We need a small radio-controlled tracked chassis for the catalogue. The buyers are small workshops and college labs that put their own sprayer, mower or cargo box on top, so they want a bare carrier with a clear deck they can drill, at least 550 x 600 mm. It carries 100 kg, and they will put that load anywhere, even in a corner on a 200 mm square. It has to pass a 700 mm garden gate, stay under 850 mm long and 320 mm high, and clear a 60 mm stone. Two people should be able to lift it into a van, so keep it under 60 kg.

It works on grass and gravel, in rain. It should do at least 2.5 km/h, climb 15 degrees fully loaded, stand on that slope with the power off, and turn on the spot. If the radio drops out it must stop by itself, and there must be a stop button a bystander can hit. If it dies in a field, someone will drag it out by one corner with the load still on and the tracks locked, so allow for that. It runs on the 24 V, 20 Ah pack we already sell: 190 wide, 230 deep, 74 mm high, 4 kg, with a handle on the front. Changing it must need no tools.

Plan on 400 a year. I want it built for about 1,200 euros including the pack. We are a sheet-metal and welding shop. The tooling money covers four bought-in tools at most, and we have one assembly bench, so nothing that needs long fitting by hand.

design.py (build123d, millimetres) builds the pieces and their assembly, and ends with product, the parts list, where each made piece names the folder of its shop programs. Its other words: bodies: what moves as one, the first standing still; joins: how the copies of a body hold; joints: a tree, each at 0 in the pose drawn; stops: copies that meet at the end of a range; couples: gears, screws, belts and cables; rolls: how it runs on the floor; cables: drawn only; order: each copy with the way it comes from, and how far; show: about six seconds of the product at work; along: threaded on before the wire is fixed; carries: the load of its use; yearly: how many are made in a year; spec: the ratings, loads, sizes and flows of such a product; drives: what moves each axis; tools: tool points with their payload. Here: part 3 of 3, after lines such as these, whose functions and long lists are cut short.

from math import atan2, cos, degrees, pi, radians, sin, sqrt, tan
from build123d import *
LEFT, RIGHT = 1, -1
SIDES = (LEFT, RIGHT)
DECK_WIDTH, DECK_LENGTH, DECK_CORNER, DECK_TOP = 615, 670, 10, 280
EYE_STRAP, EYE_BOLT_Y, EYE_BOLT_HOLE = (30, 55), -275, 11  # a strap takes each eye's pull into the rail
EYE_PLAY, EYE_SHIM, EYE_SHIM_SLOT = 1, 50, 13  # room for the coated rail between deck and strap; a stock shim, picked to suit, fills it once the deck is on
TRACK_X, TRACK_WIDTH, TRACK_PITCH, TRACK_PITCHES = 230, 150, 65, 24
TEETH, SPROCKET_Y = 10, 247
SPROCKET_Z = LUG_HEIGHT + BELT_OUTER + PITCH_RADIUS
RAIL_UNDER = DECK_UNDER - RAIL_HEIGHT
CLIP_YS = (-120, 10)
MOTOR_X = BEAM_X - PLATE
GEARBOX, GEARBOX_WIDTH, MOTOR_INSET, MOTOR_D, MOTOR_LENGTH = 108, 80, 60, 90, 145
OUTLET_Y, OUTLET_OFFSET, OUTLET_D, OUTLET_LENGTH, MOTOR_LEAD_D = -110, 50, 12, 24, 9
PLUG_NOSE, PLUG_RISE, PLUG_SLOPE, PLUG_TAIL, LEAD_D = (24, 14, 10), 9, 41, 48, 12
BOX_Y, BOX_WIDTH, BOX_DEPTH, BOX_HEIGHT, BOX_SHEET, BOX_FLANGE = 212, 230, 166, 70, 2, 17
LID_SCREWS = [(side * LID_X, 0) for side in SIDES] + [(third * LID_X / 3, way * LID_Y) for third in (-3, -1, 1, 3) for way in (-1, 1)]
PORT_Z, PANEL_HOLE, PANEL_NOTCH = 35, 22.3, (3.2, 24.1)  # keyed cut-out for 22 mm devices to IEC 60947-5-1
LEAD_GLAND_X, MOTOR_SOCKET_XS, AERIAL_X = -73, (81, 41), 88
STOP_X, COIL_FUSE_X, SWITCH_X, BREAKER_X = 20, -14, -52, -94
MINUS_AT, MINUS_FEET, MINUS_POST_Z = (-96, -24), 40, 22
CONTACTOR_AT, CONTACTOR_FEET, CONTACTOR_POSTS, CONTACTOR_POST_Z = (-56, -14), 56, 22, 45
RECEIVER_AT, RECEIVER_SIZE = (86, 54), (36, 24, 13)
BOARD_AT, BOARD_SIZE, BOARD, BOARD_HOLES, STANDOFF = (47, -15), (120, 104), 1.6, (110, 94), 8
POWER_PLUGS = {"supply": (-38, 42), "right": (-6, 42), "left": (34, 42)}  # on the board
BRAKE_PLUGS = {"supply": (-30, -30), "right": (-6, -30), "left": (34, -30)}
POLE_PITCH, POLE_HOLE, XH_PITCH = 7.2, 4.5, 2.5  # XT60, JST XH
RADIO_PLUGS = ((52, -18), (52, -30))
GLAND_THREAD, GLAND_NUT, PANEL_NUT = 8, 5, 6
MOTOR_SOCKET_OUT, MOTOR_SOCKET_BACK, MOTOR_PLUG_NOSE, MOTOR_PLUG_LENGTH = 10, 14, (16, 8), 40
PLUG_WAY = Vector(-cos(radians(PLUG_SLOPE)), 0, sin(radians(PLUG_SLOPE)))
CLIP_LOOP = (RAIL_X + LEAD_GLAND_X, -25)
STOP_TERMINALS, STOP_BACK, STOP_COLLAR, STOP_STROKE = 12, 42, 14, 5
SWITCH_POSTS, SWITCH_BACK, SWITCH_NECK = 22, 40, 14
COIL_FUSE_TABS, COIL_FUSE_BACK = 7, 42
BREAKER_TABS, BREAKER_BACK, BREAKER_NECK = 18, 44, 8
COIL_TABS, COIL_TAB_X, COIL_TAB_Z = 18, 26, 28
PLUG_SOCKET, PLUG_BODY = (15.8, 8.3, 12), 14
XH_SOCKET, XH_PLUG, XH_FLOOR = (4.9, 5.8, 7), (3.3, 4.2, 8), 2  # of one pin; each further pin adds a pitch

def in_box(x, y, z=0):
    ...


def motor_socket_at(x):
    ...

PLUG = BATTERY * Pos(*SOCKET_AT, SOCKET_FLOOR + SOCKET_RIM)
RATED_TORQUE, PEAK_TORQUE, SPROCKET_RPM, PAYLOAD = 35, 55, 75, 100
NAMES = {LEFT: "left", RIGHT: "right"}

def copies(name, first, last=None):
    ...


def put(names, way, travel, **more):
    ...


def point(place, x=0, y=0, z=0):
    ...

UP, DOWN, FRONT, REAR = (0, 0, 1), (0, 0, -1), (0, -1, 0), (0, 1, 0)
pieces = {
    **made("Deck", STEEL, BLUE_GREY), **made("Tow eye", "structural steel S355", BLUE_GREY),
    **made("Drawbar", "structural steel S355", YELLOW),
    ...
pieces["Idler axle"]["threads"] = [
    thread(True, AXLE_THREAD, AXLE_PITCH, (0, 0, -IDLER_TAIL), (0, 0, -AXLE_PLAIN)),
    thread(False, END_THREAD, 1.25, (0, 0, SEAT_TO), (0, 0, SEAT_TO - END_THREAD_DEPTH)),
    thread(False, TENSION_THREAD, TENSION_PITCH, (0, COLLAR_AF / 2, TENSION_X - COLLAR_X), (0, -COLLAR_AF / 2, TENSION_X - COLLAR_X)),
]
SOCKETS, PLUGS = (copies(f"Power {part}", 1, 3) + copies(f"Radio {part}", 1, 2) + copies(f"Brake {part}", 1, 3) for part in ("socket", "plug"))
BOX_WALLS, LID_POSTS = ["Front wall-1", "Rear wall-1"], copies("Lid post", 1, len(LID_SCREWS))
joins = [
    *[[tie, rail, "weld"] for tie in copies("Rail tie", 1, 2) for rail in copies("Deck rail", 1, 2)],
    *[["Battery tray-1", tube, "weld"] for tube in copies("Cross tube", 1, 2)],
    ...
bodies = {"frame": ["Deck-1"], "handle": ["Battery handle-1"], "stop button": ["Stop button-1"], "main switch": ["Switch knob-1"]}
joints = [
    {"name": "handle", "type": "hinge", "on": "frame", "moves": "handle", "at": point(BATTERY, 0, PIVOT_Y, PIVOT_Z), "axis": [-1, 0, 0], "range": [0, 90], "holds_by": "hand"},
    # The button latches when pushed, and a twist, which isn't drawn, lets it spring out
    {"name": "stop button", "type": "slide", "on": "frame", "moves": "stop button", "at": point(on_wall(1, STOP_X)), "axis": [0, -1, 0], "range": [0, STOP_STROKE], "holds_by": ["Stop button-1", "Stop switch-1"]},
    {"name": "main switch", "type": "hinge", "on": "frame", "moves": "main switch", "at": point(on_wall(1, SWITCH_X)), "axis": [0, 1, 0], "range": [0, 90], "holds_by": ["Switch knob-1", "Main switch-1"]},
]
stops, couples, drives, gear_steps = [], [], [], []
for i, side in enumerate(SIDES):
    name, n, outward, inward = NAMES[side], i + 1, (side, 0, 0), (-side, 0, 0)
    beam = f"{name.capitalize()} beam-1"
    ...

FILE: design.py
order = [
    {"put": ["Left beam-1", "Right beam-1"]},
    put(copies("Tension lug", 1, 2), DOWN, 50), put(copies("Deck leg", 1, 4), UP, 30),
    put(copies("Tube stub", 1, 4), DOWN, 60), put(copies("Cross tube", 1, 2), DOWN, 60),
    put("Battery tray-1", UP, 180),
    put(copies("Motor plate", 1, 2), UP, 120), put("Rear bridge-1", UP, 90), put("Drawbar-1", REAR, 70), put(copies("Deck cheek", 1, 2), UP, 30),
    put(copies("Rail tie", 1, 2), UP, 30), put(copies("Tie cap", 1, 4), UP, 40), put(copies("Deck rail", 1, 2), UP, 30),
    *gear_steps,
    {"group": "control box", "steps": [
        {"put": ["Control box-1"]},
        put(BOX_WALLS, UP, 80), put("Box rim-1", UP, 20),
        put(LID_POSTS, DOWN, 15), put(copies("Foot stud", 1, 4), UP, 80), put(copies("Standoff", 1, 4) + copies("Clinch stud", 1, 4), DOWN, 20),
        put(["Lead gland-1", *copies("Motor socket", 1, 2)], FRONT, 20), put(["Lead gland nut-1", *copies("Socket nut", 1, 2)], REAR, 20),
        put("Aerial gland-1", REAR, 20), put("Aerial gland nut-1", FRONT, 15),
        put("Coil fuse-1", REAR, 50), put("Coil fuse nut-1", FRONT, 45),
        put(["Stop switch-1", "Stop button-1"], REAR, 50), put("Panel nut-1", FRONT, 45),
        {"put": ["Main switch-1", "Switch knob-1"], "path": [[0, -38, 0], [0, 0, 70]]}, put("Panel nut-2", REAR, 40),
        {"put": ["Main breaker-1"], "path": [[0, -18, 0], [0, 0, 70]]}, put("Breaker boot-1", REAR, 20),
        put(["Minus post-1", "Contactor-1", "Receiver-1", "Heat bar-1"], UP, 80), put(copies("Stud nut", 1, 4), UP, 80), put("Heat pad-1", UP, 80),
        {"group": "board", "steps": [{"put": ["Controller board-1"]}, put(SOCKETS, UP, 20)]},
        put("@board", UP, 80), put(copies("Board screw", 1, 4), UP, 80), put(PLUGS, UP, 60),
    ]},
    {"put": ["@control box"], "path": [[0, 0, 11], [0, 240, 0]]}, put(copies("Box nut", 1, 4), DOWN, 30),
    put(copies("Motor plug", 1, 2), FRONT, 15),
    put("Lid gasket-1", UP, 30), put("Box lid-1", UP, 30), put(copies("Lid screw", 1, len(LID_SCREWS)), UP, 30),
    put(copies("Battery pad", 1, 2), UP, 40), put(copies("Cable clip", 1, 2), DOWN, 30), put(copies("Clip screw", 1, 2), DOWN, 30),
    {"group": "deck", "steps": [{"put": ["Deck-1"]}, put(copies("Tow eye", 1, 2), DOWN, 30), put(copies("Eye strap", 1, 2), DOWN, 70)]},
    {"put": ["@deck"], "path": [[0, -EYE_STRAP[1], 0], [0, 0, 100]]}, put(copies("Deck screw", 1, 4), UP, 30),
    put("Eye shim-1", (LEFT, 0, 0), EYE_SHIM), put("Eye shim-2", (RIGHT, 0, 0), EYE_SHIM), put(copies("Eye washer", 1, 2), DOWN, 20), put(copies("Eye bolt", 1, 2), DOWN, 30),
    put([f"Battery {part}-1" for part in ("base", "cover", "handle", "gauge", "socket")], FRONT, 340),
    {"put": ["Battery strap-1"], "in_place": "tied"},
    put("Battery plug-1", UP, 20),
]


def cable(d, finish, *route):
    return {"d": d, "finish": finish, "through": [["frame", list(at), list(way)] for at, way in route]}


def boxed(x, y, z, way):
    return point(in_box(x, y, z)), way


TO_LEFT, TO_RIGHT = (1, 0, 0), (-1, 0, 0)
RED, BLACK = "red plastic", "black plastic"
GLAND_INSIDE = -BOX_DEPTH / 2 + GLAND_THREAD
CLIP_Z = RAIL_UNDER + CLIP_LOOP[1]
PLUG_TOP = STANDOFF + BOARD + PLUG_SOCKET[2] + PLUG_BODY
XH_TOP = STANDOFF + BOARD + XH_FLOOR + XH_PLUG[2]
PLUG_AT, BRAKE_AT = ({name: (BOARD_AT[0] + x, BOARD_AT[1] + y) for name, (x, y) in plugs.items()} for plugs in (POWER_PLUGS, BRAKE_PLUGS))
(MINUS_X, MINUS_Y), (CONTACTOR_X, CONTACTOR_Y), (SUPPLY_X, SUPPLY_Y), (FEED_X, FEED_Y) = MINUS_AT, CONTACTOR_AT, PLUG_AT["supply"], BRAKE_AT["supply"]
MINUS_Z, CONTACTOR_Z, COIL_Z = (BOX_SHEET + z for z in (MINUS_POST_Z, CONTACTOR_POST_Z, COIL_TAB_Z))
SWITCH_Y, STOP_Y, BREAKER_Y, SOCKET_Y = *(BOX_DEPTH / 2 - back for back in (SWITCH_BACK, STOP_BACK, BREAKER_BACK)), MOTOR_SOCKET_BACK - BOX_DEPTH / 2
RECEIVER_TOP, POLE, COIL_X, ARCH = BOX_SHEET + RECEIVER_SIZE[2], POLE_PITCH / 2, CONTACTOR_X + COIL_TAB_X, 19

# Rails
#   24 V behind the pack's own 60 A cut-out: battery plug, orange 2 x 6 mm2 lead, 50 A breaker, main switch, contactor, board socket J1; 37 A at rated load, held to 48 A.
#   24 V, 0.8 A, fused at 2 A: from behind the main switch through the stop button to the contactor's coil and, by J6, to both brakes.
#     The button, the main switch, the breaker or a flat pack therefore cuts both drives and lets both brakes close.
#   12 V, 0.5 A: a converter on the board, for the gate drivers and comparators. 5 V, 0.5 A: another, for the microcontroller, the current amplifiers and the receiver.
# Loads and inputs
#   Right motor, 18.5 A rated, held to 29 A by the program and cut at 32 A by comparators: four N-channel MOSFETs, two gate drivers, a shunt in the motor's line, socket J2.
#   Left motor, the same, on socket J3. Each has a lead of 2 x 2.5 + 2 x 0.5 mm2 that plugs into the box from outside.
#   Right and left brake, 0.33 A each: a low-side switch on J7 and J8, open at rest, on loss of radio and on any fault.
#     2 N m at the motor is 46 N m at the sprocket; 155 kg on 20 degrees need 27.
#   Receiver: throttle on J4 and steering on J5, each a three-core lead that also brings its 5 V. The drives have no encoders.
# The battery lead goes through its gland bare, and its cores get their lugs inside; the sockets' tails pass their holes and nuts with their plugs on.
cables = [
    cable(LEAD_D, "#f04614 plastic", (point(PLUG, *(PLUG_WAY * PLUG_TAIL + Vector(0, 0, PLUG_RISE))), PLUG_WAY), (point(PLUG, *(PLUG_WAY * 76 + Vector(0, 0, PLUG_RISE))), PLUG_WAY),
          ((LEAD_GLAND_X, -155, CLIP_Z), REAR), *[((LEAD_GLAND_X, y + 6, CLIP_Z), REAR) for y in CLIP_YS],
          boxed(LEAD_GLAND_X, -BOX_DEPTH / 2 - 35, PORT_Z, REAR), boxed(LEAD_GLAND_X, GLAND_INSIDE, PORT_Z, REAR)),
    cable(4.5, RED, boxed(LEAD_GLAND_X + 2.5, GLAND_INSIDE, PORT_Z, REAR), boxed(MINUS_X + 14, MINUS_Y - 10, PORT_Z, REAR), boxed(BREAKER_X, BREAKER_Y, PORT_Z + BREAKER_TABS / 2, REAR)),
    cable(4.5, RED, boxed(BREAKER_X, BREAKER_Y, PORT_Z - BREAKER_TABS / 2, FRONT), boxed((BREAKER_X + SWITCH_X - SWITCH_POSTS / 2) / 2, BREAKER_Y - 16, PORT_Z - 5, TO_LEFT),
          boxed(SWITCH_X - SWITCH_POSTS / 2, SWITCH_Y, PORT_Z, REAR)),
    cable(4.5, RED, boxed(SWITCH_X + SWITCH_POSTS / 2, SWITCH_Y, PORT_Z, FRONT), boxed(CONTACTOR_X, CONTACTOR_Y + CONTACTOR_POSTS / 2 + 5, CONTACTOR_Z, FRONT)),
    cable(4.5, RED, boxed(CONTACTOR_X + 5, CONTACTOR_Y - CONTACTOR_POSTS / 2, CONTACTOR_Z, TO_LEFT), boxed(SUPPLY_X + POLE, SUPPLY_Y - ARCH, PLUG_TOP + ARCH, REAR), boxed(SUPPLY_X + POLE, SUPPLY_Y, PLUG_TOP, DOWN)),
    cable(4.5, BLACK, boxed(LEAD_GLAND_X - 2.5, GLAND_INSIDE, PORT_Z, REAR), boxed(MINUS_X, MINUS_Y - 5, MINUS_Z, REAR)),
    cable(4.5, BLACK, boxed(MINUS_X, MINUS_Y, MINUS_Z + 3, UP), boxed(CONTACTOR_X - 10, CONTACTOR_Y + 10, CONTACTOR_Z + 13, (1, 0.7, 0)),
          boxed(SUPPLY_X - POLE - ARCH, SUPPLY_Y, PLUG_TOP + ARCH, TO_LEFT), boxed(SUPPLY_X - POLE, SUPPLY_Y, PLUG_TOP, DOWN)),
    cable(1.8, RED, boxed(SWITCH_X + SWITCH_POSTS / 2 + 4, SWITCH_Y + 3, PORT_Z, TO_LEFT), boxed(COIL_FUSE_X - COIL_FUSE_TABS / 2 - 0.5, STOP_Y + 2.5, PORT_Z, TO_LEFT)),
    cable(1.8, RED, boxed(COIL_FUSE_X + COIL_FUSE_TABS / 2 + 0.5, STOP_Y + 2.5, PORT_Z, TO_LEFT), boxed(STOP_X - STOP_TERMINALS / 2 - 1, STOP_Y + 2.5, PORT_Z, TO_LEFT)),
    cable(1.8, RED, boxed(STOP_X + STOP_TERMINALS / 2, STOP_Y, PORT_Z, FRONT), boxed(STOP_X + STOP_TERMINALS / 2 - 2, SUPPLY_Y - 10, PORT_Z, FRONT), boxed(COIL_X, CONTACTOR_Y + COIL_TABS / 2 + 1.5, COIL_Z, TO_RIGHT)),
    cable(1.8, RED, boxed(COIL_X, CONTACTOR_Y + COIL_TABS / 2 - 1.5, COIL_Z, TO_LEFT), boxed(FEED_X + XH_PITCH / 2, FEED_Y + 12, XH_TOP + 14, FRONT), boxed(FEED_X + XH_PITCH / 2, FEED_Y, XH_TOP, DOWN)),
    cable(1.8, BLACK, boxed(COIL_X, CONTACTOR_Y - COIL_TABS / 2, COIL_Z, TO_LEFT), boxed(FEED_X - 14, FEED_Y, XH_TOP + 14, TO_LEFT), boxed(FEED_X - XH_PITCH / 2, FEED_Y, XH_TOP, DOWN)),
    cable(3, BLACK, boxed(AERIAL_X, RECEIVER_AT[1], RECEIVER_TOP, UP), boxed(AERIAL_X, BOX_DEPTH / 2 - 10, PORT_Z, REAR), boxed(AERIAL_X, BOX_DEPTH / 2 + 38, PORT_Z, REAR)),
]
for side, socket_x in zip(SIDES, MOTOR_SOCKET_XS):
    outlet = (side * (MOTOR_X - MOTOR_INSET - OUTLET_OFFSET), SPROCKET_Y + OUTLET_Y, SPROCKET_Z)
    tail = point(motor_socket_at(socket_x), z=MOTOR_SOCKET_OUT + MOTOR_PLUG_LENGTH)
    (plug_x, plug_y), loop = PLUG_AT[NAMES[side]], (tail[2] - SPROCKET_Z) / 2
    cables.append(cable(MOTOR_LEAD_D, "black rubber", (outlet, FRONT), ((outlet[0] - side * 4, tail[1], SPROCKET_Z), FRONT),
                        (((outlet[0] + socket_x) / 2 - side * 6, tail[1] - loop, SPROCKET_Z + loop), (socket_x - outlet[0], 0, 3 * loop)), (tail, REAR)))
    # The motors face opposite ways, so the right one's leads are changed over.
    cables += [cable(3.5, colour, boxed(socket_x + way * POLE, SOCKET_Y, PORT_Z + 3, REAR), boxed(plug_x + way * POLE, plug_y - ARCH, PLUG_TOP + ARCH, REAR), boxed(plug_x + way * POLE, plug_y, PLUG_TOP, DOWN))
               for way, colour in ((side, BLACK), (-side, RED))]
    cables.append(cable(2.5, "blue plastic", boxed(socket_x, SOCKET_Y, PORT_Z - 3, REAR), boxed(*BRAKE_AT[NAMES[side]], XH_TOP, DOWN)))
for k, (x, y) in enumerate(RADIO_PLUGS):
    x, y, lane = BOARD_AT[0] + x, BOARD_AT[1] + y, RECEIVER_AT[0] + 14 - 6 * k
    cables.append(cable(2.5, "orange plastic", boxed(x, y, XH_TOP, UP), boxed(lane, y + 30, XH_TOP + 20 + 6 * k, REAR), boxed(lane, RECEIVER_AT[1] - 6, RECEIVER_TOP, DOWN)))

product = {
    "name": "Mini remote tracked chassis",
    "yearly": 400,
    "pieces": pieces,
    "bodies": bodies,
    "joins": joins,
    "joints": joints,
    "stops": stops,
    "couples": couples,
    "drives": drives,
    "tools": [{"on": "Deck-1", "at": [0, 0, DECK_TOP], "payload_kg": PAYLOAD}],
    "carries": [{"on": ["Deck-1"], "newtons": 10 * PAYLOAD}],
    "rolls": {"along": [0, -1, 0], "wheels": []},
    "cables": cables,
    "order": order,
    "show": [
        {"move": {"roll": TEETH * TRACK_PITCH, "left drive": 360, "right drive": 360}, "seconds": 2.4},
        {"move": {"left drive": 540, "right drive": 180}, "seconds": 1.4},
        {"move": {"roll": 0, "left drive": 180, "right drive": -180}, "seconds": 2.4},
    ],
    "spec": {
        "size": [DECK_WIDTH, None, None], "grams": 55000, "volts": 24, "watts": 700,  # the mass is an estimate
        "loads": [{"on": "Tow eye-1", "newtons": 1260, "way": [0, -1, 0]},  # the loaded machine dragged by one eye with its brakes shut
                  {"on": "Drawbar-1", "newtons": 1260, "way": [0, 1, 0]},  # the same, backwards
                  *[{"joint": f"{name} drive", "newton_metres": PEAK_TORQUE} for name in NAMES.values()]],
    },
}
